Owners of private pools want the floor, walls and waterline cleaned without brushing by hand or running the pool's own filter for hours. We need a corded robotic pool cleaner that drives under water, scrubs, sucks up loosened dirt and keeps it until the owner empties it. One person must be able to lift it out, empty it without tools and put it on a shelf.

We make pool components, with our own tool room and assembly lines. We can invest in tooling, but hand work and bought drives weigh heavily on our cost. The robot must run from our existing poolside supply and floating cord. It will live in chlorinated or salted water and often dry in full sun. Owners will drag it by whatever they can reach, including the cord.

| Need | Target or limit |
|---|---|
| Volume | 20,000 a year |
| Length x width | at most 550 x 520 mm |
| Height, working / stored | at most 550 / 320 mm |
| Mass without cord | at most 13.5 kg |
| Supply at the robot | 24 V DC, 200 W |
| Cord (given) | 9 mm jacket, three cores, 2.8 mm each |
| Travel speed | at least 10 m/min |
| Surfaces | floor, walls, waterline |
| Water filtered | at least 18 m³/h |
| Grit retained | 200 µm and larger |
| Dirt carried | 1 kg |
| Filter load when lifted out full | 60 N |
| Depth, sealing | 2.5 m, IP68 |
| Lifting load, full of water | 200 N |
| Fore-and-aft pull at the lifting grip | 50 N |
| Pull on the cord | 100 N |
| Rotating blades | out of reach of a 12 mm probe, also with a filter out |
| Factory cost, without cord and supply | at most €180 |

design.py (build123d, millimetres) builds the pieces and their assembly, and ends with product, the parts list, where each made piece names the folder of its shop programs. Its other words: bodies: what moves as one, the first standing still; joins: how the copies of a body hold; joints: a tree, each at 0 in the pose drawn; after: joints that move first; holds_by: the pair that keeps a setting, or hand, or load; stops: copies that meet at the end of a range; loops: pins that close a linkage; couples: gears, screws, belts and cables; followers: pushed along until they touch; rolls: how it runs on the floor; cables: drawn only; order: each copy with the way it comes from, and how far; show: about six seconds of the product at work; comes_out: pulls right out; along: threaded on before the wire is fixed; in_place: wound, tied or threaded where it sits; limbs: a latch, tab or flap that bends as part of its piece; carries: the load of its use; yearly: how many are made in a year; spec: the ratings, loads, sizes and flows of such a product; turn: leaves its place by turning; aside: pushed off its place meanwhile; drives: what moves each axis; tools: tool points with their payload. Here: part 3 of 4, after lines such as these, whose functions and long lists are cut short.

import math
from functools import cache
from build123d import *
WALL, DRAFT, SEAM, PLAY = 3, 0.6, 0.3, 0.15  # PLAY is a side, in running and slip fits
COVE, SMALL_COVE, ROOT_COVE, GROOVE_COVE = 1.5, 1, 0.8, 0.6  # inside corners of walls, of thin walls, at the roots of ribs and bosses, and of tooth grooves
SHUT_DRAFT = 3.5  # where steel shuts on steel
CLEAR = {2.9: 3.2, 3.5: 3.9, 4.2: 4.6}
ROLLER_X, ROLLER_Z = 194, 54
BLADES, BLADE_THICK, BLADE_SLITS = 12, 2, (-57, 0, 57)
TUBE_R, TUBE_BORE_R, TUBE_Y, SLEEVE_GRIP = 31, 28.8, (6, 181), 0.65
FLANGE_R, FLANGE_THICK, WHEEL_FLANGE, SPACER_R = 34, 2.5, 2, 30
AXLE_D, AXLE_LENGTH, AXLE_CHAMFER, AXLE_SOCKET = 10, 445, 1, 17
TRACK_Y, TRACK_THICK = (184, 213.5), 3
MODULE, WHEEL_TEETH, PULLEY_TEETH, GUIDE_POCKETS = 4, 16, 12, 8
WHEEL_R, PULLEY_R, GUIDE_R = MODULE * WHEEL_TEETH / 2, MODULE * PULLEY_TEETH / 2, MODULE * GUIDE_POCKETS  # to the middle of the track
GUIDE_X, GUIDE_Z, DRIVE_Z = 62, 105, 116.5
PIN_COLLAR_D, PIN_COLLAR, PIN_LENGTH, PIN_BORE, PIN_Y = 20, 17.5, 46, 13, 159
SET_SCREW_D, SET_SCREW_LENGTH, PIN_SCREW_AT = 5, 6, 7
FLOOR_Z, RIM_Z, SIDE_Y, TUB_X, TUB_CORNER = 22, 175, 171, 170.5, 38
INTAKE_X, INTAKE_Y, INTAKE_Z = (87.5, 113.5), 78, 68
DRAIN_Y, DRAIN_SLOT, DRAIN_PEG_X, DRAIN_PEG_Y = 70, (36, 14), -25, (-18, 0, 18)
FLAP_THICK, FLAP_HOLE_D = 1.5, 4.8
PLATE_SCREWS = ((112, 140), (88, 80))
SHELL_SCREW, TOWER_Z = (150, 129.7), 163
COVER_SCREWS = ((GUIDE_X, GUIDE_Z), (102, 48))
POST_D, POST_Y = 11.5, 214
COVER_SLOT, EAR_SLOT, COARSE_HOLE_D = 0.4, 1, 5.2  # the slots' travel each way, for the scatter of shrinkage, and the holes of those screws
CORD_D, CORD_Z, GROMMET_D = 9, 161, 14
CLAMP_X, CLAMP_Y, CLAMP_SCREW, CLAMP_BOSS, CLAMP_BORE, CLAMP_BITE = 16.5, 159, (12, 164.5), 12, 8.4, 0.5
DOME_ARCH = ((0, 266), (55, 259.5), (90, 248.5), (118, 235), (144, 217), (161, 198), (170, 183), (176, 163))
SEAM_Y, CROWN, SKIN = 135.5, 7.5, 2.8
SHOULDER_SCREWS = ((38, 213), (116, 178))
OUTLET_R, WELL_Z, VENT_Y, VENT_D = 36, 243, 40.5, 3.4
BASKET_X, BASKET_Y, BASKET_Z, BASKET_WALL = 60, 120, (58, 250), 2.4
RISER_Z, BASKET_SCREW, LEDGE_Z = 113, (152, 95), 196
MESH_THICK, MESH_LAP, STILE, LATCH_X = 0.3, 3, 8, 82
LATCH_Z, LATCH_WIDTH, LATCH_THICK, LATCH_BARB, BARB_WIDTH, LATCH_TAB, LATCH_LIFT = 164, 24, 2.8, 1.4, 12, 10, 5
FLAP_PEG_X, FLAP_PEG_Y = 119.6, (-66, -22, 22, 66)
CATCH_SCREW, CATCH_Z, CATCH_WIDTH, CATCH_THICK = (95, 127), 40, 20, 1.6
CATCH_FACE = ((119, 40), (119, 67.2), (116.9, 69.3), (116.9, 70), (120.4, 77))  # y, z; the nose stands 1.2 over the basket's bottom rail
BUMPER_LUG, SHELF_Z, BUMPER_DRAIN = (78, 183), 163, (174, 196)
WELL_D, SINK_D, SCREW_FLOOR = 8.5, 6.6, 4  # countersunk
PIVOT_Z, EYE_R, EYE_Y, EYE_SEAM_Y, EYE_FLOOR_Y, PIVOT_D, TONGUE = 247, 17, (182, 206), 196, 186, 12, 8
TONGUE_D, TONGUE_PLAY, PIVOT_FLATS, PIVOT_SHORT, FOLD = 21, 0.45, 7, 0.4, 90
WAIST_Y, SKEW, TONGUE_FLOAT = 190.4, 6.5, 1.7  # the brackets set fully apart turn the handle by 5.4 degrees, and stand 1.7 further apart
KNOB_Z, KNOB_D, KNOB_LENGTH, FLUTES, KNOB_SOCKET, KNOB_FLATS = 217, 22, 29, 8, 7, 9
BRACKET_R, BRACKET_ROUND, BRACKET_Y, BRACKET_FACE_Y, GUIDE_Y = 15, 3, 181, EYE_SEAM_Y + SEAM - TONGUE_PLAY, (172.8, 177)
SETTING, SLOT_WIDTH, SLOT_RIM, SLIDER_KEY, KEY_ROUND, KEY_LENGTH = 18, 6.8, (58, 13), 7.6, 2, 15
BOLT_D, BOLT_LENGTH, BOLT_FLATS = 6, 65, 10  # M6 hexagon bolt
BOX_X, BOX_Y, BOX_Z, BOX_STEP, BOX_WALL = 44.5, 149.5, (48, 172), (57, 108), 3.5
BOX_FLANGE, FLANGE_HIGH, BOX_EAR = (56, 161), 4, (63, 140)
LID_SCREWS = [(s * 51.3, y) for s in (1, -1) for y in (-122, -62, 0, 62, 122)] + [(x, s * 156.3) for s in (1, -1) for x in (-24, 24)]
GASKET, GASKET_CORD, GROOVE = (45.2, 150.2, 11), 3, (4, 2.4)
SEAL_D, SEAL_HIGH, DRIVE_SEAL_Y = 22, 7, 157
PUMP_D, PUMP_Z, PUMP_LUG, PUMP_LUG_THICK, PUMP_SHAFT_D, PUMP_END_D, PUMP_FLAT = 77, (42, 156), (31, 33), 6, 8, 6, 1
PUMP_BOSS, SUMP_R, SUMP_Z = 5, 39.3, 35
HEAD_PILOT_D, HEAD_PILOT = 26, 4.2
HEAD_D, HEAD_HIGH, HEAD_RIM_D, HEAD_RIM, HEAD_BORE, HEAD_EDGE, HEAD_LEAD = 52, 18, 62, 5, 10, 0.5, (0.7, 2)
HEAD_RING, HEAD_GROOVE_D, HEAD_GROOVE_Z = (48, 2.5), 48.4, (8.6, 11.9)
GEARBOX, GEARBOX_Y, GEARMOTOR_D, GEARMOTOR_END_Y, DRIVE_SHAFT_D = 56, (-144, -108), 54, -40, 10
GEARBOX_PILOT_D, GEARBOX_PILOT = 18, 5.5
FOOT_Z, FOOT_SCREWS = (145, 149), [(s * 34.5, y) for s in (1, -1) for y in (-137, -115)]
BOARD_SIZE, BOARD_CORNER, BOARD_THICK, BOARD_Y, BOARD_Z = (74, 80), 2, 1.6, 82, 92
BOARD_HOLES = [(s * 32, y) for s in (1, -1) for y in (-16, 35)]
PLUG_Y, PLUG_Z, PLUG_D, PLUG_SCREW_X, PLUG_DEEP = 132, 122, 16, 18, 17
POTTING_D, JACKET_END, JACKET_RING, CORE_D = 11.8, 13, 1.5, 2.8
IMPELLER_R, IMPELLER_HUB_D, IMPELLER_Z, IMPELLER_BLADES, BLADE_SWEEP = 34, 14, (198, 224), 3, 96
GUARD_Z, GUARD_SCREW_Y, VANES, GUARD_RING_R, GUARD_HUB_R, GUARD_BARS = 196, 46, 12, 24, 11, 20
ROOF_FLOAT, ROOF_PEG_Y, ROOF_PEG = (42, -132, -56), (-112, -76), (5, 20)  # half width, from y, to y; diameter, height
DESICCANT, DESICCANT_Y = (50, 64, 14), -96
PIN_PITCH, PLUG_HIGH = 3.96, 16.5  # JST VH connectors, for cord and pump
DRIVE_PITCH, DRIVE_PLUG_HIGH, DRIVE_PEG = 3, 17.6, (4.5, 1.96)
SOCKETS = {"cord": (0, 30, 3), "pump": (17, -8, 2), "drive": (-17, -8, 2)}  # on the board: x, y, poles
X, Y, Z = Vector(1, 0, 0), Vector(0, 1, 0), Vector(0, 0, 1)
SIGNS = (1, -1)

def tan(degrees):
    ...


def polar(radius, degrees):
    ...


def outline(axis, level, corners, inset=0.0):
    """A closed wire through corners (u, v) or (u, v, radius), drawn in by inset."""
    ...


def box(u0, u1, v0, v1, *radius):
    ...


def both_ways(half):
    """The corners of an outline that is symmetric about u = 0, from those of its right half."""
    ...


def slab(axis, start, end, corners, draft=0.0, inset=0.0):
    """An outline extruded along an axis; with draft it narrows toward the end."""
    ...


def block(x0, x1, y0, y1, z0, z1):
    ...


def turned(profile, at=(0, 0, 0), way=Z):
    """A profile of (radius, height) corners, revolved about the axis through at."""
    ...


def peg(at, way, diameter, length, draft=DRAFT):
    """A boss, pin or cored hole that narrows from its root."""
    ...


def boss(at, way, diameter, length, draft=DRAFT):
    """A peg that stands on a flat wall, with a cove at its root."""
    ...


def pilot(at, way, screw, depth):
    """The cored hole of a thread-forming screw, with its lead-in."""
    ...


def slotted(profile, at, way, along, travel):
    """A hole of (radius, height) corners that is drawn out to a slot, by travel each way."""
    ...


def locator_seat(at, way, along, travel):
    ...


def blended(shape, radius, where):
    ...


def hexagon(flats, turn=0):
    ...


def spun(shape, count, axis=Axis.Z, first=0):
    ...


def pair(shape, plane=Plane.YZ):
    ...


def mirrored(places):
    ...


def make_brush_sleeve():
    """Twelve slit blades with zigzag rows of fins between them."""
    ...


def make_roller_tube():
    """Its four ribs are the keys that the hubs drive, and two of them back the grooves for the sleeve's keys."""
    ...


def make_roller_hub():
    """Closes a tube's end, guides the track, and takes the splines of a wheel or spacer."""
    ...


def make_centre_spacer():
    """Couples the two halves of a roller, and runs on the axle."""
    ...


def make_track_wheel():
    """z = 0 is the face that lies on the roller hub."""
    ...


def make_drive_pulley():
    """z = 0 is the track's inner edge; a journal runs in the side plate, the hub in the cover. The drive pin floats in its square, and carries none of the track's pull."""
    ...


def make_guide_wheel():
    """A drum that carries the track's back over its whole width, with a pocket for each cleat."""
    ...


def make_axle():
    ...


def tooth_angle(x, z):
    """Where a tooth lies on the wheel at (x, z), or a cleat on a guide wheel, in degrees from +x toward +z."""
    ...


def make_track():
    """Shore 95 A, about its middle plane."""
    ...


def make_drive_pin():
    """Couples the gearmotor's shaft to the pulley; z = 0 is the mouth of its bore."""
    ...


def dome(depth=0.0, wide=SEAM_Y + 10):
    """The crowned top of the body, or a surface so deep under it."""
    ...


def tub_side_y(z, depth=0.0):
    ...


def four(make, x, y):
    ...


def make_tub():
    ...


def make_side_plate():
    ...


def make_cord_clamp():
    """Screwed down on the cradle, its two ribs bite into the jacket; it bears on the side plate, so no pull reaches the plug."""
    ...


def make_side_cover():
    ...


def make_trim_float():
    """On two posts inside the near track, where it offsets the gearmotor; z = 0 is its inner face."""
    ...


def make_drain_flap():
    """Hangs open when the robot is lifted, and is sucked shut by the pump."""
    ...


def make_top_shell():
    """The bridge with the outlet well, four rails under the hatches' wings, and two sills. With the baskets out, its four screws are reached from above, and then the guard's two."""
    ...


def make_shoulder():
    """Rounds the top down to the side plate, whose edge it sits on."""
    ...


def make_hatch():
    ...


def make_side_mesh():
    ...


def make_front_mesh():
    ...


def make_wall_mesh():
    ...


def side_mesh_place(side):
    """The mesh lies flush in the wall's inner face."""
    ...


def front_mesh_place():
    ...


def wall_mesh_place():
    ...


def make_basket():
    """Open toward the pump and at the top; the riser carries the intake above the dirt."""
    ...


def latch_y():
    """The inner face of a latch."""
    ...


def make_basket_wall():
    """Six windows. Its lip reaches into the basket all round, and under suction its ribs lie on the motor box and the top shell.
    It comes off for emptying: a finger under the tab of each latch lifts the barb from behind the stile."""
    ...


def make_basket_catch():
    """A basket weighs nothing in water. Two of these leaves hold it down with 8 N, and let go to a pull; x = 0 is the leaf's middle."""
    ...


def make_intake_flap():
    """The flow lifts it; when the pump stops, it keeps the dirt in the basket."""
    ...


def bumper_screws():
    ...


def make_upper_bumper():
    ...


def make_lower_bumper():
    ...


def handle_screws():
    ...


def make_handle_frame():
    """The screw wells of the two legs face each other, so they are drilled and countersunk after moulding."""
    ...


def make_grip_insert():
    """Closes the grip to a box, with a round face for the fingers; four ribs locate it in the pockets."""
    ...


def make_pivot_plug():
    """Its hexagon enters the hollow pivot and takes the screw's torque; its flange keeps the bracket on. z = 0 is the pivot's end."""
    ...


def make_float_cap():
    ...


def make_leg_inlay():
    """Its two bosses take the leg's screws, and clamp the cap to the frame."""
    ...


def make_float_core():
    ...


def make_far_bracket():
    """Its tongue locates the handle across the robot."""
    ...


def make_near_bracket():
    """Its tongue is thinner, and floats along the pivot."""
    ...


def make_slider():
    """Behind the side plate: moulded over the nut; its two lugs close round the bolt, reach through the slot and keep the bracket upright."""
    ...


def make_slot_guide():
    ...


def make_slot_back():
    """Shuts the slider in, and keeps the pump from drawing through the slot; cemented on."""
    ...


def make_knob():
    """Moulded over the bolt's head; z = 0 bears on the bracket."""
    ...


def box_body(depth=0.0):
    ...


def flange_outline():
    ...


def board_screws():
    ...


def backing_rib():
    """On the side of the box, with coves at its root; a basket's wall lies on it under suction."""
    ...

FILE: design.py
def make_motor_box():
    """Open below. The motors and the board hang from its roof."""
    (low, high), step_z, (ear_x, ear_y) = BOX_Z, BOX_STEP[1], BOX_EAR
    lugs = four(lambda x, y: (x, y), *PUMP_LUG)
    hanging = [(lugs, high, PUMP_Z[1], 4.2, 9.6), (FOOT_SCREWS, high, FOOT_Z[1], 3.5, 8.4), (board_screws(), step_z, BOARD_Z, 2.9, 7)]
    bosses = [boss((x, y, top - BOX_WALL), -Z, d, top - BOX_WALL - z) for places, top, z, _, d in hanging for x, y in places]
    collar_z = PUMP_Z[1] + HEAD_RIM
    collar = boss((0, 0, high - BOX_WALL), -Z, HEAD_D + 6.8, high - BOX_WALL - collar_z)
    standing = [([(0, s * GUARD_SCREW_Y) for s in SIGNS], high, GUARD_Z, 9.2), ([(s * PLUG_SCREW_X, PLUG_Y) for s in SIGNS], step_z, PLUG_Z, 8)]
    pilot_r = GEARBOX_PILOT_D / 2  # one pin forms the seats of the gearmotor's pilot and of the seal
    backing = [rib for one in pair(backing_rib()) for rib in pair(one, Plane.XZ)]
    seal_seat = [(0, -15), (pilot_r, -15), (pilot_r + 0.02, -SEAL_HIGH), (SEAL_D / 2 - 0.07, -SEAL_HIGH), (SEAL_D / 2, -0.6), (SEAL_D / 2 + 0.6, 0), (0, 0)]
    ear_hole, ear_travel = [(0, -1), (COARSE_HOLE_D / 2 - 0.06, -1), (COARSE_HOLE_D / 2, FLANGE_HIGH + 1), (0, FLANGE_HIGH + 1)], EAR_SLOT - (COARSE_HOLE_D - 4.2) / 2
    head_seat = [(0, 0), (HEAD_D / 2 + 0.9, 0), (HEAD_D / 2 + 0.22, 2), (HEAD_D / 2 + 0.12, 12), (0, 12)]
    with BuildPart() as case:
        add(blended(box_body() + slab("z", low, low + FLANGE_HIGH, flange_outline(), 1), COVE, lambda p: abs(p.Z - low - FLANGE_HIGH) < 0.01 and abs(p.X) < BOX_X + 2 and abs(p.Y) < BOX_Y + 2))
        add(four(lambda x, y: slab("z", low, low + FLANGE_HIGH, box(min(x - 6, x * 0.8), max(x + 6, x * 0.8), y - 7, y + 7, 5), 1), ear_x, ear_y))
        add([boss((x, y, base), Z, d, top - base) for places, base, top, d in standing for x, y in places] + [peg((x, y, low + FLANGE_HIGH - 0.5), Z, 7.8, 13.5 - FLANGE_HIGH) for x, y in LID_SCREWS])
        add([peg((0, -BOX_Y, DRIVE_Z), -Y, SEAL_D + 7, DRIVE_SEAL_Y - BOX_Y), boss((0, PLUG_Y, step_z), Z, PLUG_D + 8.4, PLUG_Z - step_z), *backing])
        add([peg((0, y, high), Z, *ROOF_PEG) for y in ROOF_PEG_Y])
        add(box_body(BOX_WALL) - [*bosses, collar], mode=Mode.SUBTRACT)
        add([pilot((x, y, z), Z, screw, top - z - BOX_WALL + 0.3) for places, top, z, screw, _ in hanging for x, y in places], mode=Mode.SUBTRACT)
        add([pilot((x, y, top), -Z, 3.5, top - base - 0.5) for places, base, top, _ in standing for x, y in places] + [pilot((x, y, low), Z, 3.5, 10.8) for x, y in LID_SCREWS], mode=Mode.SUBTRACT)
        add([turned(head_seat, (0, 0, collar_z)), turned(seal_seat, (0, -DRIVE_SEAL_Y, DRIVE_Z), -Y)], mode=Mode.SUBTRACT)
        r = PLUG_D / 2
        add(turned([(0, -19), (r + 0.05, -19), (r + 0.2, -2.8), (r + 1.6, -2.8), (r + 1.63, -0.4), (r + 2, 0), (0, 0)], (0, PLUG_Y, PLUG_Z)), mode=Mode.SUBTRACT)
        # The round seat lies by the drive pin; the far ears slide along the box
        add([locator_seat((ear_x, s * ear_y, low), Z, Y, EAR_SLOT * (s > 0)) for s in SIGNS], mode=Mode.SUBTRACT)
        add(four(lambda x, y: slotted(ear_hole, (x, y, low), Z, Y, ear_travel * (y > 0)), ear_x, ear_y), mode=Mode.SUBTRACT)
    return case.part


def make_roof_float():
    """On two pegs over the gearmotor, under the top shell. With the other floats it leaves the robot 0.7 kg in water."""
    (half, y0, y1), (d, high) = ROOF_FLOAT, ROOF_PEG
    with BuildPart() as foam:
        add(slab("z", BOX_Z[1], DOME_ARCH[0][1] + CROWN, box(-half, half, y0, y1, 8), 1) & dome(SKIN + SEAM))
        add([peg((0, y, BOX_Z[1]), Z, d + 2 * PLAY, high + 1) for y in ROOF_PEG_Y], mode=Mode.SUBTRACT)
    return foam.part


def make_pump_head():
    """Centres the pump motor, holds its seal, and leads its heat to the water; z = 0 lies on the motor."""
    r, rim, groove, edge = HEAD_D / 2, HEAD_RIM_D / 2, HEAD_GROOVE_D / 2, HEAD_EDGE
    (low, high), pilot_r, step = HEAD_GROOVE_Z, HEAD_PILOT_D / 2, HEAD_PILOT
    with BuildPart() as head:
        add(turned([(0, 0), (rim - edge, 0), (rim, edge), (rim, HEAD_RIM - edge), (rim - edge, HEAD_RIM), (r, HEAD_RIM), (r, low), (groove, low), (groove, high), (r, high),
                    (r, HEAD_HIGH - HEAD_LEAD[1]), (r - HEAD_LEAD[0], HEAD_HIGH), (0, HEAD_HIGH)]))
        add(turned([(0, 0), (pilot_r + edge, 0), (pilot_r, edge), (pilot_r, step), (SEAL_D / 2 + edge, step), (SEAL_D / 2, step + edge), (SEAL_D / 2, step + SEAL_HIGH),
                    (HEAD_BORE / 2, step + SEAL_HIGH), (HEAD_BORE / 2, HEAD_HIGH), (0, HEAD_HIGH)]), mode=Mode.SUBTRACT)
    return head.part


def gasket_line(inset):
    x, y, r = GASKET
    return box(-x - inset, x + inset, -y - inset, y + inset, r + inset)


def make_box_lid():
    top, (wide, deep) = BOX_Z[0], GROOVE
    under, out = top - FLANGE_HIGH, SUMP_R + BOX_WALL - 0.05
    lip = slab("z", top - 1, top + 4, gasket_line(-3.2), DRAFT) - slab("z", top + 5, top, gasket_line(-5.6), DRAFT)
    pocket = box(-DESICCANT[0] / 2, DESICCANT[0] / 2, DESICCANT_Y - DESICCANT[1] / 2, DESICCANT_Y + DESICCANT[1] / 2, 5)
    with BuildPart() as lid:
        add(slab("z", top, top - FLANGE_HIGH, flange_outline(), 1))
        add([lip, *(slab("z", top - 1, top + 3.5, box(-41, 41, y - 1.2, y + 1.2), DRAFT) for y in (-52, 52, 104))])
        add(turned([(0, top - 1), (out + 3, top - 1), (out + 3, under), (out, under, COVE), (out - 0.2, SUMP_Z - BOX_WALL, COVE + BOX_WALL), (0, SUMP_Z - BOX_WALL)]))
        add(turned([(0, top + 0.5), (SUMP_R, top + 0.5), (SUMP_R - 0.15, SUMP_Z, COVE), (0, SUMP_Z)]), mode=Mode.SUBTRACT)  # a sump for the pump motor's end
        add(slab("z", top - 1, top + 11, pocket, DRAFT, -2) - slab("z", top, top + 12, pocket, -DRAFT, 0.4))
        add(slab("z", top, top - deep, gasket_line(wide / 2), 1) - slab("z", top - deep - 1, top + 1, gasket_line(-wide / 2), 1), mode=Mode.SUBTRACT)
        add([peg((x, y, top - FLANGE_HIGH - 1), Z, CLEAR[3.5] + 0.1, 6) for x, y in LID_SCREWS], mode=Mode.SUBTRACT)
    return lid.part


def make_lid_gasket():
    """A round cord, drawn free; the groove is a fifth less deep."""
    path = outline("z", 0, gasket_line(0))
    with BuildPart() as gasket:
        with BuildSketch(Plane(path @ 0, z_dir=path % 0)):
            Circle(GASKET_CORD / 2)
        sweep(path=path)
    return gasket.part


def potting_cup():
    return peg((0, 0, -PLUG_DEEP), Z, POTTING_D, PLUG_DEEP)


def make_potting():
    """Seals the jacket's cut end and the cores. It is poured up against the O-ring, which the cup squeezes 18% onto the jacket."""
    with BuildPart() as resin:
        add(potting_cup() & block(-9, 9, -9, 9, -PLUG_DEEP, -0.8 * JACKET_RING))
        add([peg((0, 0, -JACKET_END), Z, CORD_D, JACKET_END, 0), slab("z", -PLUG_DEEP, -JACKET_END, box(-1.5 * CORE_D, 1.5 * CORE_D, -CORE_D / 2, CORE_D / 2, 1.3))], mode=Mode.SUBTRACT)
    return resin.part


def make_cord_plug():
    """The cord is potted in its cup; the flange holds the O-ring in the socket."""
    r = PLUG_D / 2
    with BuildPart() as plug:
        add(slab("z", 0, WALL, box(-PLUG_SCREW_X - 5.5, PLUG_SCREW_X + 5.5, -12, 12, 9)))
        add(turned([(0, -PLUG_DEEP), (r - 0.9, -PLUG_DEEP), (r - 0.17, 1.5 - PLUG_DEEP), (r, 0), (7.3, 1), (7.1, 11, 1), (0, 11)]))
        add([potting_cup(), peg((0, 0, -1), Z, CORD_D + 0.45, 13, 0.7), *(peg((s * PLUG_SCREW_X, 0, -1), Z, CLEAR[3.5], 5, 0) for s in SIGNS)], mode=Mode.SUBTRACT)
    return plug.part


def impeller_blade(grow=0.0):
    """A right-handed screw blade with rounded tips; grown, it is the steel beneath it, which spreads downward."""
    wires = []
    for k in range(13):
        t = k / 12
        tip = IMPELLER_R - 7 * abs(2 * t - 1) ** 5 + grow
        z = 4 + 18 * t
        lean = (z + 2) * tan(SHUT_DRAFT + 1)
        steel = [(5 - grow / 2, (2 * t - 1) * lean, -2), (tip + lean, (2 * t - 1) * lean, -2), (tip, 0, z), (5 - grow / 2, 0, z)]
        section = Wire.make_polygon(steel) if grow else outline("y", 0, [(5, z - 1.6), (tip, z - 1), (tip - 0.03, z + 1), (5, z + 1.6)])
        wires.append(section.rotate(Axis.Z, BLADE_SWEEP * t + 3 * grow * (2 * t - 1)))
    return Solid.make_loft(wires)


def make_impeller():
    high, r = IMPELLER_Z[1] - IMPELLER_Z[0], PUMP_END_D / 2
    with BuildPart() as impeller:
        add(turned([(0, 0), (IMPELLER_HUB_D / 2, 0), (IMPELLER_HUB_D / 2 - 0.5, high, 1.5), (0, high)]))
        add(spun(impeller_blade(), IMPELLER_BLADES))
        add(spun(impeller_blade(0.3) & peg((0, 0, 0), Z, IMPELLER_HUB_D + 0.1, high, -1), IMPELLER_BLADES))  # under a blade, the hub's draft is the other way
        add(peg((0, 0, -1), Z, 2 * r + 0.5, high - 1.5, 0.53) & slab("z", -1, high, box(-5, 5, -5, r - PUMP_FLAT + 0.25), 0.53), mode=Mode.SUBTRACT)  # it closes on the shaft's end
        add(peg((0, 0, high - 3), Z, 3.4, 4, 0), mode=Mode.SUBTRACT)
    return impeller.part


def make_impeller_guard():
    """The duct round the impeller, with curved vanes that take the swirl out of the jet; its bars keep fingers from the inlet while a basket is out."""
    r, high = OUTLET_R - 0.6, WELL_Z - GUARD_Z
    arc = lambda d: [Vector(*polar(GUARD_HUB_R - 1.5, -d * 6)), Vector(*polar(23, 17 - d * 2.5)), Vector(*polar(r + 1, 22 - d * 1.6))]
    blade = lambda z, d: Wire([Edge.make_three_point_arc(*arc(d)), Edge.make_line(arc(d)[2], arc(-d)[2]), Edge.make_three_point_arc(*arc(-d)[::-1]), Edge.make_line(arc(-d)[0], arc(d)[0])]).translate((0, 0, z))
    with BuildPart() as guard:
        add(turned([(r + 2, 0), (r + 6, 0), (r + 6, WALL), (r + 3.3, WALL, 1), (r + 2.6, high), (r, high), (r + 0.7, 4, 8)]))
        add([slab("z", 0, WALL, box(-6, 6, *sorted((s * (r + 4), s * (GUARD_SCREW_Y + 6))), 2)) for s in SIGNS])
        add(spun(slab("z", 0, BOX_Z[1] + 0.5 - GUARD_Z, box(r + 2.1, r + 5.8, -1.6, 1.6), 0.53), GUARD_BARS, first=180 / GUARD_BARS))
        add(turned([(GUARD_RING_R - 0.9, high), (GUARD_RING_R + 0.9, high), (GUARD_RING_R + 0.7, high - 8), (GUARD_RING_R - 0.7, high - 8)]))
        add(spun(Solid.make_loft([blade(high, 0.95), blade(high - 10, 0.75)], ruled=True), VANES))
        add(turned([(0, high + 4), (GUARD_HUB_R, high + 3.6, 3), (GUARD_HUB_R + 0.1, high), (GUARD_HUB_R - 0.1, high - 11), (GUARD_HUB_R - 2.2, high - 11), (GUARD_HUB_R - 2.4, high + 1.4), (0, high + 1.6)]))
        add([peg((0, s * GUARD_SCREW_Y, -1), Z, CLEAR[3.5], 5, 0) for s in SIGNS], mode=Mode.SUBTRACT)
    return guard.part


def make_control_board():
    with BuildPart() as board:
        with BuildSketch():
            RectangleRounded(*BOARD_SIZE, BOARD_CORNER)
            with Locations(BOARD_HOLES):
                Circle(1.6, mode=Mode.SUBTRACT)
            with Locations([(x + u, y) for x, y, poles in (SOCKETS["cord"], SOCKETS["pump"]) for u in pins(poles)]):
                Circle(0.85, mode=Mode.SUBTRACT)
            with Locations(SOCKETS["drive"][:2]):
                with Locations([(u, 0) for u in pins(2, DRIVE_PITCH)]):
                    Circle(0.51, mode=Mode.SUBTRACT)
                with Locations(mirrored([DRIVE_PEG])):
                    Circle(0.635, mode=Mode.SUBTRACT)
        extrude(amount=BOARD_THICK)
    return board.part


# ---------------------------------------------------------------- bought parts
def pins(poles, pitch=PIN_PITCH):
    return [(k - (poles - 1) / 2) * pitch for k in range(poles)]


def make_socket(poles):
    half = poles * PIN_PITCH / 2
    with BuildPart() as socket:
        add([block(-half, half, -4.8, 3.7, 0, 3.2), slab("x", 1 - half, half - 1, [(2.2, 3), (3.7, 3), (3.7, 7), (4.4, 7), (3.7, 9.4), (2.2, 9.4)]), *(peg((u, 0, -3.7), Z, 1.5, 14.6, 0) for u in pins(poles))])
    return socket.part


def make_plug(poles):
    half = poles * PIN_PITCH / 2
    with BuildPart() as plug:
        add([block(-half, half, -4.8, 2.1, 3.2, PLUG_HIGH), slab("x", -2, 2, [(2, 13), (4.5, 13), (4.5, 6.9), (3.8, 6.9), (4.6, 4.5), (5.5, 4.5), (5.5, 15), (2, 15)])])
        add([peg((u, 0, 3), Z, 1.48, 8.5, 0) for u in pins(poles)], mode=Mode.SUBTRACT)
    return plug.part


def make_drive_socket():
    """Shrouded, with a ramp for the plug's latch and two pegs that key it to the board."""
    with BuildPart() as socket:
        add([block(-3.33, 3.33, -1.9, 1.97, 0, 9.9), *pair(block(3.2, 4.83, -1.9, 2.47, 0, 3)), slab("x", -0.7, 0.7, [(-1.8, 6.5), (-3.3, 6.5), (-1.8, 9.4)])])
        add([block(u - 1.3, u + 1.3, -1.3, 1.3, 2.9, 10) for u in pins(2, DRIVE_PITCH)], mode=Mode.SUBTRACT)
        add([*(peg((u, 0, -3.2), Z, 0.9, 11, 0) for u in pins(2, DRIVE_PITCH)), *(peg((x, y, 1), -Z, 1.2, 4, 0) for x, y in mirrored([DRIVE_PEG]))])
    return socket.part


def make_drive_plug():
    with BuildPart() as plug:
        add([block(-3.43, 3.43, -2, 2, 9.9, DRIVE_PLUG_HIGH), *(block(u - 1.25, u + 1.25, -1.25, 1.25, 3.6, 10) for u in pins(2, DRIVE_PITCH))])
        add(slab("x", -1.6, 1.6, [(-1.9, 12), (-3.4, 12), (-3.4, 6.4), (-2.6, 6.4), (-3.5, 4.6), (-4.4, 4.6), (-4.4, 14), (-1.9, 14)]))
        add([peg((u, 0, 3), Z, 0.88, 5.5, 0) for u in pins(2, DRIVE_PITCH)], mode=Mode.SUBTRACT)
    return plug.part


def make_pump_motor():
    (low, top), nose, (lug_x, lug_y) = PUMP_Z, HEAD_PILOT_D / 2 - 0.03, PUMP_LUG
    lug = slab("z", top - PUMP_LUG_THICK, top, box(20, math.hypot(lug_x, lug_y) + 5.5, -5.5, 5.5, 5))
    with BuildPart() as motor:
        add(turned([(0, low - PUMP_BOSS), (14, low - PUMP_BOSS, 2), (14, low), (PUMP_D / 2, low, 3), (PUMP_D / 2, top), (nose, top), (nose, top + 4), (0, top + 4)]))
        add(four(lambda x, y: lug.rotate(Axis.Z, math.degrees(math.atan2(y, x))), lug_x, lug_y))
        add(block(-24, -10, 28, 40, 56, 68))  # brush terminals
        add([peg((0, 0, top - 20), Z, PUMP_SHAFT_D + 0.05, 30, 0), *four(lambda x, y: peg((x, y, top - 7), Z, CLEAR[4.2], 8, 0), lug_x, lug_y)], mode=Mode.SUBTRACT)
    return motor.part


def make_pump_shaft():
    low, (seat, top) = PUMP_Z[1] - 19.9, IMPELLER_Z
    with BuildPart() as shaft:
        add(turned([(0, low), (PUMP_SHAFT_D / 2, low), (PUMP_SHAFT_D / 2, seat - 0.2), (PUMP_SHAFT_D / 2 - 0.2, seat), (PUMP_END_D / 2, seat), (PUMP_END_D / 2, top - 3.2), (PUMP_END_D / 2 - 0.4, top - 2.8), (0, top - 2.8)]))
        add([block(-4, 4, PUMP_END_D / 2 - PUMP_FLAT, 4, seat, top), peg((0, 0, top), -Z, 3, 13, 0)], mode=Mode.SUBTRACT)
    return shaft.part


def make_gearmotor():
    (front, back), half, nose = GEARBOX_Y, GEARBOX / 2, GEARBOX_PILOT_D / 2 - 0.02
    with BuildPart() as motor:
        add(slab("y", front, back, box(-half, half, DRIVE_Z - half, FOOT_Z[0] + 1, 4)))
        add([slab("z", *FOOT_Z, box(-39, 39, front, back, 3)), peg((0, back, DRIVE_Z), Y, GEARMOTOR_D, GEARMOTOR_END_Y - back, 0)])
        add(turned([(0, 0), (nose, 0), (nose, GEARBOX_PILOT - 0.8), (nose - 0.8, GEARBOX_PILOT), (0, GEARBOX_PILOT)], (0, front, DRIVE_Z), -Y))
        add(block(10, 24, GEARMOTOR_END_Y - 12, GEARMOTOR_END_Y - 2, DRIVE_Z - 30, DRIVE_Z - 12))  # terminals
        add([peg((0, front + 20, DRIVE_Z), -Y, DRIVE_SHAFT_D + 0.05, 21 + GEARBOX_PILOT, 0), *(peg((x, y, FOOT_Z[0] - 1), Z, CLEAR[3.5], 6, 0) for x, y in FOOT_SCREWS)], mode=Mode.SUBTRACT)
    return motor.part


def make_gearmotor_shaft():
    """z = 0 is the mouth of the drive pin."""
    with BuildPart() as shaft:
        r, end = DRIVE_SHAFT_D / 2 - 0.01, PIN_BORE - 0.5
        add(turned([(0, -PIN_Y - GEARBOX_Y[0] - 19.9), (r, -PIN_Y - GEARBOX_Y[0] - 19.9), (r, end - 0.6), (r - 0.6, end), (0, end)]))
        add(block(-5, 5, DRIVE_SHAFT_D / 2 - 1, 6, 1, PIN_BORE), mode=Mode.SUBTRACT)
    return shaft.part


def make_shaft_seal(bore):
    r = bore / 2
    with BuildPart() as seal:
        add(turned([(r + 2.5, 0), (SEAL_D / 2, 0), (SEAL_D / 2, SEAL_HIGH), (SEAL_D / 2 - 1.5, SEAL_HIGH), (SEAL_D / 2 - 1.5, 1.6), (r + 2.5, 1.6), (r + 2, 6), (r - 0.2, 5), (r + 1, 3), (r - 0.1, 0.6)]))
    return seal.part


def make_grommet(bore):
    r = GROMMET_D / 2
    with BuildPart() as grommet:
        add(turned([(bore / 2, -2), (r - 0.8, -2), (r + 0.3, -0.5), (r + 0.3, WALL), (r + 2, WALL), (r + 2, WALL + 2, 1), (bore / 2, WALL + 2)]))
    return grommet.part


def make_o_ring(bore, cord):
    with BuildPart() as ring:
        Torus((bore + cord) / 2, cord / 2)
    return ring.part


def make_desiccant():
    with BuildPart() as bag:
        Box(*DESICCANT, align=(Align.CENTER, Align.CENTER, Align.MIN))
        fillet(bag.edges(), 5)
    return bag.part


def make_screw(d, length, head, high, pointed=True):
    """A pan head screw with a cross recess."""
    tip = [(0.1 * d, -length), (d / 2, -length + 0.8 * d)] if pointed else [(0.38 * d, -length), (d / 2, -length + 0.12 * d)]
    with BuildPart() as screw:
        add(turned([(0, -length), *tip, (d / 2, 0), (head / 2, 0), (head / 2, high, 0.42 * high), (0, high)]))
        add(spun(slab("y", -0.11 * d, 0.11 * d, both_ways([(0.15 * d, 0.35 * high), (0.55 * d, high + 0.1)])), 4)[:2], mode=Mode.SUBTRACT)
    return screw.part


def make_leg_screw():
    """A countersunk tapping screw; z = 0 is the top of its head."""
    with BuildPart() as screw:
        add(turned([(0, -16), (0.35, -16), (1.75, -13.2), (1.75, 1.75 - SINK_D / 2), (SINK_D / 2, 0), (0, 0)]))
        add(spun(slab("y", -0.4, 0.4, both_ways([(0.5, -1.8), (1.9, 0.1)])), 4)[:2], mode=Mode.SUBTRACT)
    return screw.part


def hex_body(high):
    r = BOLT_FLATS / 2
    return slab("z", 0, high, hexagon(BOLT_FLATS)) & turned([(0, 0), (r, 0), (r + 1, 0.8), (r + 1, high - 0.8), (r, high), (0, high)])


def make_knob_bolt():
    with BuildPart() as bolt:
        add([hex_body(4), turned([(0, 0), (BOLT_D / 2, 0), (BOLT_D / 2, 0.6 - BOLT_LENGTH), (BOLT_D / 2 - 0.6, -BOLT_LENGTH), (0, -BOLT_LENGTH)])])
    return bolt.part


def make_nut():
    with BuildPart() as nut:
        add(hex_body(5.2))
        Hole(BOLT_D / 2)
    return nut.part


def make_set_screw():
    r, tip = SET_SCREW_D / 2, -SET_SCREW_LENGTH
    with BuildPart() as screw:
        add(turned([(0, tip), (1.75, tip), (r, tip + 0.75), (r, 0), (0, 0)]))
        add(slab("z", -2, 0, hexagon(2.5)), mode=Mode.SUBTRACT)
    return screw.part


# ---------------------------------------------------------------- where the copies stand
ENDS = [Location(), Rotation(0, 0, 180)]  # front and far side, then rear and near side
SIDES = (-1, 1)  # near, far
TRACK_MID = sum(TRACK_Y) / 2
WHEEL_Y = TUBE_Y[1] + FLANGE_THICK
GUIDES = [(x, s) for s in SIDES for x in (GUIDE_X, -GUIDE_X)]


def aim(at, way, across=None):
    """Stands a piece on a point, with its z along way."""
    return Plane(at, x_dir=across, z_dir=way).location


def shaft_at(x, y, z, way, angle=0.0):
    """On a shaft that lies across the robot; the angle runs from +x toward +z."""
    c, s = polar(1, angle)
    return aim((x, y, z), Y * way, (c, 0, s))


def on_roller(x, y, way, turn=0):
    """The wheels' grooves lie on the track's teeth."""
    angle = min((tooth_angle(x, ROLLER_Z) + 360 * k / WHEEL_TEETH for k in range(4)), key=lambda a: abs(a % (360 / BLADES) - 180 / BLADES))
    return shaft_at(x, y, ROLLER_Z, way, angle + turn)


def on_drive(y, way):
    return shaft_at(0, y, DRIVE_Z, way, (tooth_angle(0, DRIVE_Z) + 180 / PULLEY_TEETH) % (360 / PULLEY_TEETH) - 180 / PULLEY_TEETH)


def on_guide(x, side):
    """Its pockets lie on the track's cleats."""
    return shaft_at(x, side * WHEEL_Y, GUIDE_Z, side, tooth_angle(x, GUIDE_Z) + 180 / GUIDE_POCKETS)


def on_board(x, y, z=BOARD_THICK):
    """The board hangs upside down."""
    return aim((0, BOARD_Y, BOARD_Z), -Z, -X) * Location((x, y, z))


def both_ends(places):
    return [end * place for end in ENDS for place in places]


if __name__ == "__main__":
    long_screw, short_screw = make_screw(4.2, 16, 8, 3.5), make_screw(4.2, 13, 8, 3.5)
    small_screw, board_screw, leg_screw = make_screw(3.5, 13, 6.6, 2.9), make_screw(2.9, 9.5, 5.5, 2.4), make_leg_screw()
    plate, cover, shoulder, hatch, basket, wall = make_side_plate(), make_side_cover(), make_shoulder(), make_hatch(), make_basket(), make_basket_wall()
    sleeve, tube, hub, spacer, wheel, axle = make_brush_sleeve(), make_roller_tube(), make_roller_hub(), make_centre_spacer(), make_track_wheel(), make_axle()
    track, pulley, guide_wheel, drain_flap, intake_flap = make_track(), make_drive_pulley(), make_guide_wheel(), make_drain_flap(), make_intake_flap()
    side_mesh, front_mesh, wall_mesh, catch = make_side_mesh(), make_front_mesh(), make_wall_mesh(), make_basket_catch()
    cap, inlay, core, pivot_plug, slot_guide, slider = make_float_cap(), make_leg_inlay(), make_float_core(), make_pivot_plug(), make_slot_guide(), make_slider()
    slot_back, knob, bolt, nut = make_slot_back(), make_knob(), make_knob_bolt(), make_nut()
    rollers, tube_mid = (ROLLER_X, -ROLLER_X), sum(TUBE_Y) / 2
    assembly = Compound(children=[
        Location() * make_tub(),  # Tub-1
        *[Location((0, s * DRAIN_Y, FLOOR_Z - FLAP_THICK)) * drain_flap for s in SIDES],  # Drain flap
        *[end * plate for end in ENDS],  # Side plate
        *[end * cover for end in ENDS],  # Side cover
        aim((0, SIDE_Y, CORD_Z), Y) * make_grommet(CORD_D),  # Cord grommet-1
        aim((0, -SIDE_Y, CORD_Z), -Y) * make_grommet(0),  # Blind grommet-1
        Location() * make_cord_clamp(),  # Cord clamp-1
        Location() * make_top_shell(),  # Top shell-1
        *[end * shoulder for end in ENDS],  # Shoulder
        Location() * make_upper_bumper(),  # Upper bumper-1
        Location() * make_lower_bumper(),  # Lower bumper-1
        *[Location((x, -AXLE_LENGTH / 2, ROLLER_Z), (-90, 0, 0)) * axle for x in rollers],  # Axle
        *[on_roller(x, s * tube_mid, 1, 45) * sleeve for x in rollers for s in SIDES],  # Brush sleeve
        *[on_roller(x, s * tube_mid, 1) * tube for x in rollers for s in SIDES],  # Roller tube
        *[on_roller(x, s * y, s * way) * hub for x in rollers for s in SIDES for y, way in zip(TUBE_Y, SIGNS)],  # Roller hub
        *[on_roller(x, 0, 1) * spacer for x in rollers],  # Centre spacer
        *[on_roller(x, s * WHEEL_Y, s) * wheel for x in rollers for s in SIDES],  # Track wheel
        *[aim((0, s * TRACK_MID, 0), -Y, X) * track for s in SIDES],  # Track
        *[on_drive(s * TRACK_Y[0], s) * pulley for s in SIDES],  # Drive pulley
        *[on_guide(x, s) * guide_wheel for x, s in GUIDES],  # Guide wheel
        aim((0, -WHEEL_Y, 0), -Y, X) * make_trim_float(),  # Trim float-1
        on_drive(-PIN_Y, -1) * make_drive_pin(),  # Drive pin-1
        on_drive(-PIN_Y, -1) * aim((0, PIN_COLLAR_D / 2, PIN_SCREW_AT), Y) * make_set_screw(),  # Set screw-1
        Location() * make_motor_box(),  # Motor box-1
        Location() * make_roof_float(),  # Roof float-1
        Location() * make_box_lid(),  # Box lid-1
        Location((0, 0, BOX_Z[0] - GROOVE[1] / 2)) * make_lid_gasket(),  # Lid gasket-1
        Location() * make_gearmotor(),  # Gearmotor-1
        on_drive(-PIN_Y, -1) * make_gearmotor_shaft(),  # Gearmotor shaft-1
        Location() * make_pump_motor(),  # Pump motor-1
        Location() * make_pump_shaft(),  # Pump shaft-1
        aim((0, SEAL_HIGH - DRIVE_SEAL_Y, DRIVE_Z), -Y) * make_shaft_seal(DRIVE_SHAFT_D),  # Drive seal-1
        Location((0, 0, PUMP_Z[1])) * make_pump_head(),  # Pump head-1
        Location((0, 0, PUMP_Z[1] + sum(HEAD_GROOVE_Z) / 2)) * make_o_ring(*HEAD_RING),  # Head ring-1
        Location((0, 0, PUMP_Z[1] + HEAD_PILOT)) * make_shaft_seal(PUMP_SHAFT_D),  # Pump seal-1
        Location((0, 0, IMPELLER_Z[0])) * make_impeller(),  # Impeller-1
        Location((0, 0, GUARD_Z)) * make_impeller_guard(),  # Impeller guard-1
        Location((0, PLUG_Y, PLUG_Z)) * make_cord_plug(),  # Cord plug-1
        Location((0, PLUG_Y, PLUG_Z)) * make_potting(),  # Potting-1
        Location((0, PLUG_Y, PLUG_Z - 0.4 * JACKET_RING)) * make_o_ring(CORD_D, JACKET_RING),  # Jacket ring-1
        Location((0, PLUG_Y, PLUG_Z - 1.4)) * make_o_ring(PLUG_D, 2),  # Plug ring-1
        on_board(0, 0, 0) * make_control_board(),  # Control board-1
        on_board(*SOCKETS["cord"][:2]) * make_socket(3),  # Cord socket-1
        on_board(*SOCKETS["cord"][:2]) * make_plug(3),  # Cord connector-1
        on_board(*SOCKETS["pump"][:2]) * make_socket(2),  # Motor socket-1
        on_board(*SOCKETS["pump"][:2]) * make_plug(2),  # Motor connector-1
        on_board(*SOCKETS["drive"][:2]) * make_drive_socket(),  # Drive socket-1
        on_board(*SOCKETS["drive"][:2]) * make_drive_plug(),  # Drive connector-1
        Location((0, DESICCANT_Y, BOX_Z[0])) * make_desiccant(),  # Desiccant-1
        *[end * hatch for end in ENDS],  # Hatch
        *[end * basket for end in ENDS],  # Basket
        *[end * wall for end in ENDS],  # Basket wall
        *[place * side_mesh for place in both_ends([side_mesh_place(s) for s in SIDES])],  # Side mesh
        *[end * front_mesh_place() * front_mesh for end in ENDS],  # Front mesh
        *[end * wall_mesh_place() * wall_mesh for end in ENDS],  # Wall mesh
        *[end * Location((FLAP_PEG_X, 0, RISER_Z)) * intake_flap for end in ENDS],  # Intake flap
        *[place * catch for place in both_ends([Location((s * CATCH_SCREW[0], 0, 0)) for s in SIGNS])],  # Basket catch
        Location() * make_handle_frame(),  # Handle frame-1
        Location() * make_grip_insert(),  # Grip insert-1
        *[end * cap for end in ENDS],  # Float cap
        *[end * inlay for end in ENDS],  # Leg inlay
        *[end * core for end in ENDS],  # Float core
        *[end * aim((0, EYE_SEAM_Y - PIVOT_SHORT, PIVOT_Z), Y, X) * pivot_plug for end in ENDS],  # Pivot plug
        Location() * make_far_bracket(),  # Far bracket-1
        Location() * make_near_bracket(),  # Near bracket-1
        *[end * aim((0, GUIDE_Y[0], KNOB_Z), Y, X) * slot_guide for end in ENDS],  # Slot guide

        *[end * slot_back for end in ENDS],  # Slot back
        *[end * aim((0, SIDE_Y, KNOB_Z), Y, X) * slider for end in ENDS],  # Slider
        *[end * aim((0, SIDE_Y - WALL, KNOB_Z), -Y, X) * nut for end in ENDS],  # Knob nut
        *[end * aim((0, BRACKET_FACE_Y, KNOB_Z), Y, X) * knob for end in ENDS],  # Knob
        *[end * aim((0, BRACKET_FACE_Y + KNOB_LENGTH - KNOB_SOCKET, KNOB_Z), Y, X) * bolt for end in ENDS],  # Knob bolt
        *[place * long_screw for place in both_ends([aim((x, POST_Y + WALL, z), Y) for x, z in mirrored(COVER_SCREWS)])],  # Cover screw
        *[place * short_screw for place in both_ends([aim((x, tub_side_y(z, WALL), z), -Y) for x, z in mirrored(PLATE_SCREWS)])],  # Plate screw
        *[place * small_screw for place in both_ends([aim((x, SIDE_Y + WALL - 0.8, z), Y) for x, z in mirrored(SHOULDER_SCREWS)])],  # Shoulder screw
        *four(lambda x, y: Location((x, y, RIM_Z + WALL)) * small_screw, *SHELL_SCREW),  # Shell screw
        *[aim(at - Z * WALL, -Z) * small_screw for at in bumper_screws()],  # Bumper screw
        *four(lambda x, y: aim((x, y, SHELF_Z - WALL), -Z) * short_screw, *BUMPER_LUG),  # Lug screw
        *four(lambda x, y: Location((x, y, BOX_Z[0] + FLANGE_HIGH)) * long_screw, *BOX_EAR),  # Ear screw
        *[aim((x, y, BOX_Z[0] - FLANGE_HIGH), -Z) * small_screw for x, y in LID_SCREWS],  # Lid screw
        *four(lambda x, y: aim((x, y, PUMP_Z[1] - PUMP_LUG_THICK), -Z) * long_screw, *PUMP_LUG),  # Pump screw
        *[aim((x, y, FOOT_Z[0]), -Z) * small_screw for x, y in FOOT_SCREWS],  # Gearmotor screw
        *[on_board(x, y) * board_screw for x, y in BOARD_HOLES],  # Board screw
        *[Location((s * PLUG_SCREW_X, PLUG_Y, PLUG_Z + WALL)) * small_screw for s in SIGNS],  # Plug screw
        *[aim((s * CLAMP_SCREW[0], CLAMP_SCREW[1], CORD_Z - WALL), -Z) * small_screw for s in SIGNS],  # Clamp screw
        *[Location((0, s * GUARD_SCREW_Y, GUARD_Z + WALL)) * small_screw for s in SIGNS],  # Guard screw
        Location((0, 0, IMPELLER_Z[1])) * make_screw(3, 10, 5.6, 2.4, pointed=False),  # Impeller screw-1
        *[place * small_screw for place in both_ends([aim((BASKET_SCREW[0], s * BASKET_SCREW[1], LEDGE_Z - BASKET_WALL), -Z) for s in SIGNS])],  # Basket screw
        *four(lambda x, y: Location((x, y, CATCH_Z + CATCH_THICK)) * small_screw, *CATCH_SCREW),  # Catch screw
        *[place * leg_screw for place in both_ends([aim(at, -Y) for at in handle_screws()])],  # Leg screw
    ])


def copies(name, *numbers):
    return [f"{name}-{k}" for k in numbers]


def every(name, count, first=1):
    return copies(name, *range(first, first + count))


def made(name, material, finish, **words):
    return {name: {"folder": name.lower().replace(" ", "_"), "material": material, "finish": finish, **words}}


def put(names, way, travel):
    return {"put": names, "from": list(way), "travel": travel}


def hinge(name, at, axis=(0, 1, 0), on="frame", **words):
    return {"name": name, "type": "hinge", "on": on, "moves": name, "at": list(at), "axis": list(axis), **words}


def lead(colour, d, *points):
    return {"d": d, "finish": f"{colour} plastic", "through": [["frame", list(at), list(way)] for at, way in points]}


def thread(d, pitch, start, end, male=True):
    return {"male": male, "d": d, "pitch": pitch, "from": [0, 0, start], "to": [0, 0, end]}


def brush_copies(k):
    """Half a roller: 1 and 2 at the front, 3 and 4 at the rear. The near half carries the spacer."""
    spacer = copies("Centre spacer", (k + 1) // 2) if k % 2 else []
    return [*spacer, *every("Roller hub", 2, 2 * k - 1), *(f"{name}-{k}" for name in ("Roller tube", "Brush sleeve", "Track wheel"))]


def basket_copies(k):
    return [*(f"{name}-{k}" for name in ("Basket", "Hatch", "Front mesh", "Intake flap")), *every("Side mesh", 2, 2 * k - 1), *every("Basket screw", 2, 2 * k - 1)]


def roller_steps(k):
    """All but the track wheels: the far one waits on the axle, the near one follows later. The sleeves slide on over a cushion of air."""
    steps = [{"put": [f"Centre spacer-{k}"]}]
    for half, side in zip((2 * k - 1, 2 * k), SIDES):
        out = Y * side
        steps += [put([f"Roller hub-{2 * half - 1}"], out, 25), put([f"Roller tube-{half}"], out, 20), put([f"Brush sleeve-{half}"], out, 180), put([f"Roller hub-{2 * half}"], out, 20)]
    return steps


def basket_steps(k, end):
    inward = X * -end
    meshes = [put([f"Front mesh-{k}"], inward, 100), *({"put": [f"Side mesh-{2 * k - 1 + n}"], "path": [[0, -5 * s * end, 0], list(inward * 90)]} for n, s in enumerate(SIDES))]
    return [{"put": [f"Basket-{k}"]}, *meshes, put([f"Intake flap-{k}"], Z, 8),
            {"group": f"wall {k}", "steps": [{"put": [f"Wall mesh-{k}"]}, put([f"Basket wall-{k}"], inward, 36)]},
            put([f"Hatch-{k}"], Z, 70), put(every("Basket screw", 2, 2 * k - 1), -Z, 14), put([f"@wall {k}"], inward, 36)]


LIGHT, DARK, GLOSS, BLACK, WHITE, CREAM = (f"{colour} plastic" for colour in ("#cfcdc8", "#4a4a48", "#535350", "#262626", "#ecebe6", "#e8e0c4"))
STAINLESS = {"finish": "stainless steel", "material": "stainless steel 316"}
DOWN, BACK = -Z, -Y
BRUSHES = {f"{end} {side} brush": (a * ROLLER_X, b * sum(TUBE_Y) / 2) for end, a in zip(("front", "rear"), SIGNS) for side, b in zip(("near", "far"), SIDES)}
WIRE_Z = BOARD_Z - BOARD_THICK - PLUG_HIGH
CORD_SOCKET_Y, MOTOR_SOCKET_Y = BOARD_Y + SOCKETS["cord"][1], BOARD_Y + SOCKETS["pump"][1]
BASKETS = ((1, "front", 1), (2, "rear", -1))
CATCHES = ((1, 1, 1), (2, -1, 1), (3, -1, -1), (4, 1, -1))
BRACKETS = ((1, "far", 1), (2, "near", -1))
GEARMOTOR = "gear motor 24 V 30 W brushed, 60:1, 49 rpm, 3 N m, 10 mm shaft, 18 mm pilot"
PUMP_MOTOR = "motor 24 V 150 W brushed, 77 x 114, 2900 rpm, 0.35 N m, 8 mm shaft"

product = {
    "name": "Robotic pool cleaner",
    "yearly": 20000,
    "pieces": {
        **made("Tub", "ABS", BLACK),
        **made("Drain flap", "rubber EPDM", "black rubber"),
        **made("Side plate", "ABS", BLACK),
        **made("Side cover", "ABS", DARK),
        **made("Top shell", "ASA", LIGHT),
        **made("Shoulder", "ASA", LIGHT),
        **made("Upper bumper", "HDPE", "#3e3e3d plastic"),
        **made("Lower bumper", "HDPE", "#3e3e3d plastic"),
        **made("Axle", "stainless steel 316", "stainless steel"),
        **made("Brush sleeve", "TPE", "#55544f plastic"),
        **made("Roller tube", "ABS", BLACK),
        **made("Roller hub", "acetal (POM)", WHITE),
        **made("Centre spacer", "acetal (POM)", WHITE),
        **made("Track wheel", "acetal (POM)", WHITE),
        **made("Track", "TPU", "#5a5956 plastic"),
        **made("Drive pulley", "acetal (POM)", WHITE),
        **made("Guide wheel", "acetal (POM)", WHITE),
        **made("Drive pin", "stainless steel 316", "stainless steel"),
        **made("Motor box", "PP-GF30", BLACK),
        **made("Box lid", "PP-GF30", BLACK),
        **made("Pump head", "aluminium 6061-T6", "aluminium"),
        **made("Lid gasket", "rubber NBR", "black rubber"),
        **made("Impeller", "PP-GF30", BLACK),
        **made("Impeller guard", "ASA", LIGHT),
        **made("Cord plug", "PVC", BLACK),
        **made("Cord clamp", "acetal (POM)", BLACK),
        **made("Control board", "FR4", "green plastic"),
        **made("Hatch", "ASA", LIGHT),
        **made("Basket", "PP", CREAM),
        **made("Basket wall", "PP", CREAM),
        **made("Side mesh", "fabric", WHITE),  # polyester, 180 um
        **made("Front mesh", "fabric", WHITE),
        **made("Wall mesh", "fabric", WHITE),
        **made("Intake flap", "silicone", "#3f8fd2 plastic"),
        **made("Basket catch", "acetal (POM)", WHITE),
        **made("Trim float", "foam", BLACK),  # closed-cell
        **made("Roof float", "foam", BLACK),  # closed-cell
        **made("Handle frame", "ASA", LIGHT),
        **made("Grip insert", "ASA", LIGHT),
        **made("Float cap", "ASA", GLOSS),
        **made("Leg inlay", "ASA", "#b4b3b0 plastic"),
        **made("Float core", "foam", WHITE),  # closed-cell
        **made("Pivot plug", "acetal (POM)", LIGHT),
        **made("Far bracket", "acetal (POM)", LIGHT),
        **made("Near bracket", "acetal (POM)", LIGHT),
        **made("Slot guide", "ABS", LIGHT),
        **made("Slot back", "ABS", LIGHT),
        **made("Slider", "PBT-GF30", LIGHT),
        **made("Knob", "acetal (POM)", LIGHT),
        "Gearmotor": {"bought": GEARMOTOR, "finish": "zinc steel", "grams": 1400},
        "Gearmotor shaft": {"bought": GEARMOTOR, **STAINLESS},
        "Pump motor": {"bought": PUMP_MOTOR, "finish": "zinc steel", "grams": 1950},
        "Pump shaft": {"bought": PUMP_MOTOR, **STAINLESS, "threads": [thread(3, 0.5, IMPELLER_Z[1] - 2.8, IMPELLER_Z[1] - 13, male=False)]},
        "Drive seal": {"bought": "double-lip shaft seal 10 x 22 x 7 NBR", "material": "rubber NBR", "finish": "black rubber"},
        "Pump seal": {"bought": "double-lip shaft seal 8 x 22 x 7 NBR", "material": "rubber NBR", "finish": "black rubber"},
        "Plug ring": {"bought": "ORING 16x2", "material": "rubber NBR"},
        "Potting": {"bought": "epoxy potting resin", "finish": BLACK, "grams": 1},
        "Jacket ring": {"bought": "ORING 9x1.5", "material": "rubber NBR"},
        "Head ring": {"bought": "ORING 48x2.5", "material": "rubber NBR"},
        "Cord grommet": {"bought": "push-in cable grommet 9 x 14 EPDM", "material": "rubber EPDM", "finish": "black rubber"},
        "Blind grommet": {"bought": "push-in blind grommet 14 EPDM", "material": "rubber EPDM", "finish": "black rubber"},
        "Cord socket": {"bought": "JST VH header B3P-VH, 3 pins, 10 A", "material": "PA6", "finish": WHITE},
        "Cord connector": {"bought": "JST VH plug VHR-3N, 3 pins, 10 A", "material": "PA6", "finish": WHITE},
        "Motor socket": {"bought": "JST VH header B2P-VH, 2 pins, 10 A", "material": "PA6", "finish": WHITE},
        "Motor connector": {"bought": "JST VH plug VHR-2N, 2 pins, 10 A", "material": "PA6", "finish": WHITE},
        "Drive socket": {"bought": "Molex Micro-Fit 3.0 header 43650-0215, 2 pins, 5 A", "material": "PA6", "finish": BLACK},
        "Drive connector": {"bought": "Molex Micro-Fit 3.0 plug 43645-0200, 2 pins, 5 A", "material": "PA6", "finish": BLACK},
        "Desiccant": {"bought": "silica gel bag 30 g", "material": "fabric", "finish": WHITE, "grams": 30},
        "Set screw": {"bought": "set screw ISO 4026 M5 x 6, A4, with locking patch", **STAINLESS, "threads": [thread(SET_SCREW_D, 0.8, 0, -SET_SCREW_LENGTH)]},
        "Impeller screw": {"bought": "pan head screw ISO 7045 M3 x 10, A4, with locking patch", **STAINLESS, "threads": [thread(3, 0.5, 0, -10)]},
        "Knob bolt": {"bought": f"ISO4017 M{BOLT_D}x{BOLT_LENGTH}", **STAINLESS},
        "Leg screw": {"bought": "countersunk tapping screw ISO 7050 ST3.5 x 16, A4", **STAINLESS, "threads": [thread(3.5, -1.3, -2, -16)]},
        "Knob nut": {"bought": "ISO4032 M6", **STAINLESS},
        **{f"{use} screw": {"bought": size, **STAINLESS} for size, uses in {
            "TAPPING 4.2x16": ("Cover", "Ear", "Pump"),
            "TAPPING 4.2x13": ("Plate", "Lug"),
            "TAPPING 3.5x13": ("Shell", "Shoulder", "Bumper", "Lid", "Gearmotor", "Plug", "Clamp", "Guard", "Basket", "Catch"),
            "TAPPING 2.9x9.5": ("Board",)}.items() for use in uses},
    },
    "bodies": {
        "frame": ["Tub-1"],
        "drive": ["Gearmotor shaft-1", "Drive pin-1", "Set screw-1", "Drive pulley-1"],
        **{name: brush_copies(k) for k, name in enumerate(BRUSHES, 1)},
        "idler": ["Drive pulley-2"],
        **{f"guide {k}": [f"Guide wheel-{k}"] for k in range(1, 5)},
        "impeller": ["Pump shaft-1", "Impeller-1", "Impeller screw-1"],
        "front basket": basket_copies(1),
        "rear basket": basket_copies(2),
        **{f"{end} wall": [f"Basket wall-{k}", f"Wall mesh-{k}"] for k, end, _ in BASKETS},
        **{f"{side} bracket": [f"{side.title()} bracket-1", f"Slider-{k}", f"Knob nut-{k}"] for k, side, _ in BRACKETS},
        "far knob": ["Knob-1", "Knob bolt-1"],
        "near knob": ["Knob-2", "Knob bolt-2"],
        "handle": ["Handle frame-1", "Grip insert-1", *(c for name in ("Float cap", "Leg inlay", "Float core", "Pivot plug") for c in every(name, 2)), *every("Leg screw", 6)],
    },
    "joins": [
        ["Drive seal-1", "Motor box-1", "press"], ["Pump seal-1", "Pump head-1", "press"], ["Desiccant-1", "Box lid-1", "press"], ["Potting-1", "Cord plug-1", "glue"],
        *([f"Brush sleeve-{k}", f"Roller tube-{k}", "press"] for k in range(1, 5)),
        *(join for use in ("Cord", "Motor", "Drive") for join in ([f"{use} socket-1", "Control board-1", "solder"], [f"{use} connector-1", f"{use} socket-1", "snap"])),
        ["Cord grommet-1", "Side plate-1", "press"], ["Blind grommet-1", "Side plate-2", "press"],
        ["Grip insert-1", "Handle frame-1", "glue"],  # solvent cement
        *(join for k in (1, 2) for join in (
            [f"Drain flap-{k}", "Tub-1", "snap"], [f"Intake flap-{k}", f"Basket-{k}", "snap"],  # stretched over buttons
            [f"Slot guide-{k}", f"Side plate-{k}", "glue"], [f"Slot back-{k}", f"Side plate-{k}", "glue"],  # solvent cement
            [f"Knob-{k}", f"Knob bolt-{k}", "overmould"], [f"Slider-{k}", f"Knob nut-{k}", "overmould"],
            [f"Basket wall-{k}", f"Wall mesh-{k}", "overmould"],
            *([f"Basket-{k}", mesh_copy, "overmould"] for mesh_copy in (f"Front mesh-{k}", *every("Side mesh", 2, 2 * k - 1))))),
    ],
    "joints": [
        hinge("drive", (0, -TRACK_MID, DRIVE_Z)),
        *(hinge(name, (x, y, ROLLER_Z)) for name, (x, y) in BRUSHES.items()),
        hinge("idler", (0, TRACK_MID, DRIVE_Z)),
        *(hinge(f"guide {k}", (x, s * TRACK_MID, GUIDE_Z)) for k, (x, s) in enumerate(GUIDES, 1)),
        hinge("impeller", (0, 0, IMPELLER_Z[0]), DOWN),  # clockwise from above, its right-handed blades throw the water up
        *({"name": name, "type": "slide", "on": "frame", "moves": name, "at": [s * sum(INTAKE_X) / 2, 0, BASKET_Z[0]], "axis": [0, 0, 1], "range": [0, 230], "comes_out": True,
           "holds_by": [f"Basket catch-{k}", f"Basket-{k}"]} for k, name, s in ((1, "front basket", 1), (2, "rear basket", -1))),
        *({"name": f"{end} wall", "type": "slide", "on": f"{end} basket", "moves": f"{end} wall", "at": [s * BASKET_X, 0, LATCH_Z], "axis": [-s, 0, 0], "range": [0, 40], "comes_out": True,
           "after": {"handle.turn": FOLD, f"{end} basket": 230, **{f"{end} latch {n}": LATCH_LIFT for n in (1, 2)}}, "holds_by": [f"Basket wall-{k}", f"Basket-{k}"]} for k, end, s in BASKETS),
        # Each bracket is set by itself; set apart, they turn the float handle askew, which steers the robot sideways on the wall
        *({"name": f"{side} setting", "type": "slide", "on": "frame", "moves": f"{side} bracket", "at": [0, s * SIDE_Y, KNOB_Z], "axis": [1, 0, 0], "range": [-SETTING, SETTING],
           "after": {f"{side} knob": 360}, "holds_by": [f"{side.title()} bracket-1", f"Slot guide-{k}"]} for k, side, s in BRACKETS),
        *({"name": f"{side} knob", "type": "screw", "on": f"{side} bracket", "moves": f"{side} knob", "at": [0, s * SIDE_Y, KNOB_Z], "axis": [0, s, 0], "pitch": 1, "range": [0, 5580], "comes_out": True}
          for _, side, s in BRACKETS),
        {"name": "handle", "type": "ball", "on": "far bracket", "moves": "handle", "at": [0, WAIST_Y, PIVOT_Z], "axis": list(BACK), "range": {"tilt": [-5.5, 5.5], "lean": [-5.5, 5.5], "turn": [0, FOLD]},
         "holds_by": "hand"},  # in the water its floats hold it against the upright stop
    ],
    "loops": [{"between": ["handle", "near bracket"], "type": "slot", "at": [0, -WAIST_Y, PIVOT_Z], "axis": [0, 0, 1], "along": [0, 1, 0]}],
    "stops": [
        *({"joint": "handle.turn", "at": at, "between": ["Handle frame-1", "Far bracket-1"]} for at in (0, FOLD)),
        *({"joint": f"{side} setting", "at": s * SETTING, "between": [f"Slider-{k}", f"Slot guide-{k}"]} for s in SIGNS for k, side, _ in BRACKETS),
        {"joint": "front basket", "at": 0, "between": ["Basket-1", "Tub-1"]},
        {"joint": "rear basket", "at": 0, "between": ["Basket-2", "Tub-1"]},
        *({"joint": f"{end} wall", "at": 0, "between": [f"Basket wall-{k}", f"Basket-{k}"]} for k, end, _ in BASKETS),
    ],
    "couples": [
        {"follows": "front near brush", "drive": "drive", "ratio": PULLEY_R / WHEEL_R, "between": ["Track wheel-1", "Drive pulley-1"], "belt": "Track-1"},
        {"follows": "rear near brush", "drive": "drive", "ratio": PULLEY_R / WHEEL_R, "between": ["Track wheel-3", "Drive pulley-1"], "belt": "Track-1"},
        {"follows": "front far brush", "drive": "front near brush", "ratio": 1, "between": ["Roller hub-3", "Centre spacer-1"]},
        {"follows": "rear far brush", "drive": "front far brush", "ratio": 1, "between": ["Track wheel-4", "Track wheel-2"], "belt": "Track-2"},
        {"follows": "idler", "drive": "front far brush", "ratio": WHEEL_R / PULLEY_R, "between": ["Drive pulley-2", "Track wheel-2"], "belt": "Track-2"},
        *({"follows": f"guide {k}", "drive": drive, "ratio": -PULLEY_R / GUIDE_R, "between": [f"Guide wheel-{k}", f"Drive pulley-{side}"], "belt": f"Track-{side}", "crossed": True}
          for k, drive, side in ((1, "drive", 1), (2, "drive", 1), (3, "idler", 2), (4, "idler", 2))),
    ],
    "rolls": {"along": [1, 0, 0], "wheels": [[name, f"Brush sleeve-{k}"] for k, name in enumerate(BRUSHES, 1)], "driven_by": "front near brush"},
    "followers": [{"joint": f"catch {k}", "between": [f"catch {k}", f"Basket-{1 if a > 0 else 2}"], "toward": -1} for k, a, _ in CATCHES],
    "limbs": [{"name": f"{name} flap", "of": f"Intake flap-{k}", "box": [[-40, -90, -1], [-5, 90, 3]], "at": [s * (FLAP_PEG_X - 5), 0, RISER_Z + FLAP_THICK / 2], "axis": [0, s, 0], "range": [0, 60]}
              for k, name, s in BASKETS]
    + [{"name": f"catch {k}", "of": f"Basket catch-{k}", "box": [[-CATCH_WIDTH, 110, CATCH_Z + 3], [CATCH_WIDTH, 125, 80]],
        "at": [a * CATCH_SCREW[0], b * (CATCH_FACE[0][0] + CATCH_THICK / 2), CATCH_Z + 3], "axis": [-b, 0, 0], "range": [0, 3]} for k, a, b in CATCHES]
    + [{"name": f"{end} latch {n}", "of": f"Basket wall-{k}", "at": [s * (BASKET_X + 1), s * side * (latch_y() + LATCH_THICK / 2), LATCH_Z], "axis": [0, 0, side], "range": [0, LATCH_LIFT], "after": {f"{end} basket": 230},
        "box": [[BASKET_X + 1, side * (latch_y() + 0.5) - 2.5, LATCH_Z - LATCH_WIDTH], [LATCH_X + 2 * LATCH_TAB, side * (latch_y() + 0.5) + 2.5, LATCH_Z + LATCH_WIDTH]]} for k, end, s in BASKETS for n, side in enumerate(SIGNS, 1)],
    "drives": [
        {"joint": "drive", "by": ["Gearmotor-1", "Gearmotor shaft-1"], "rated": 3, "peak": 6, "speed": 294},
        {"joint": "impeller", "by": ["Pump motor-1", "Pump shaft-1"], "rated": 0.35, "peak": 0.55, "speed": 17400},
    ],
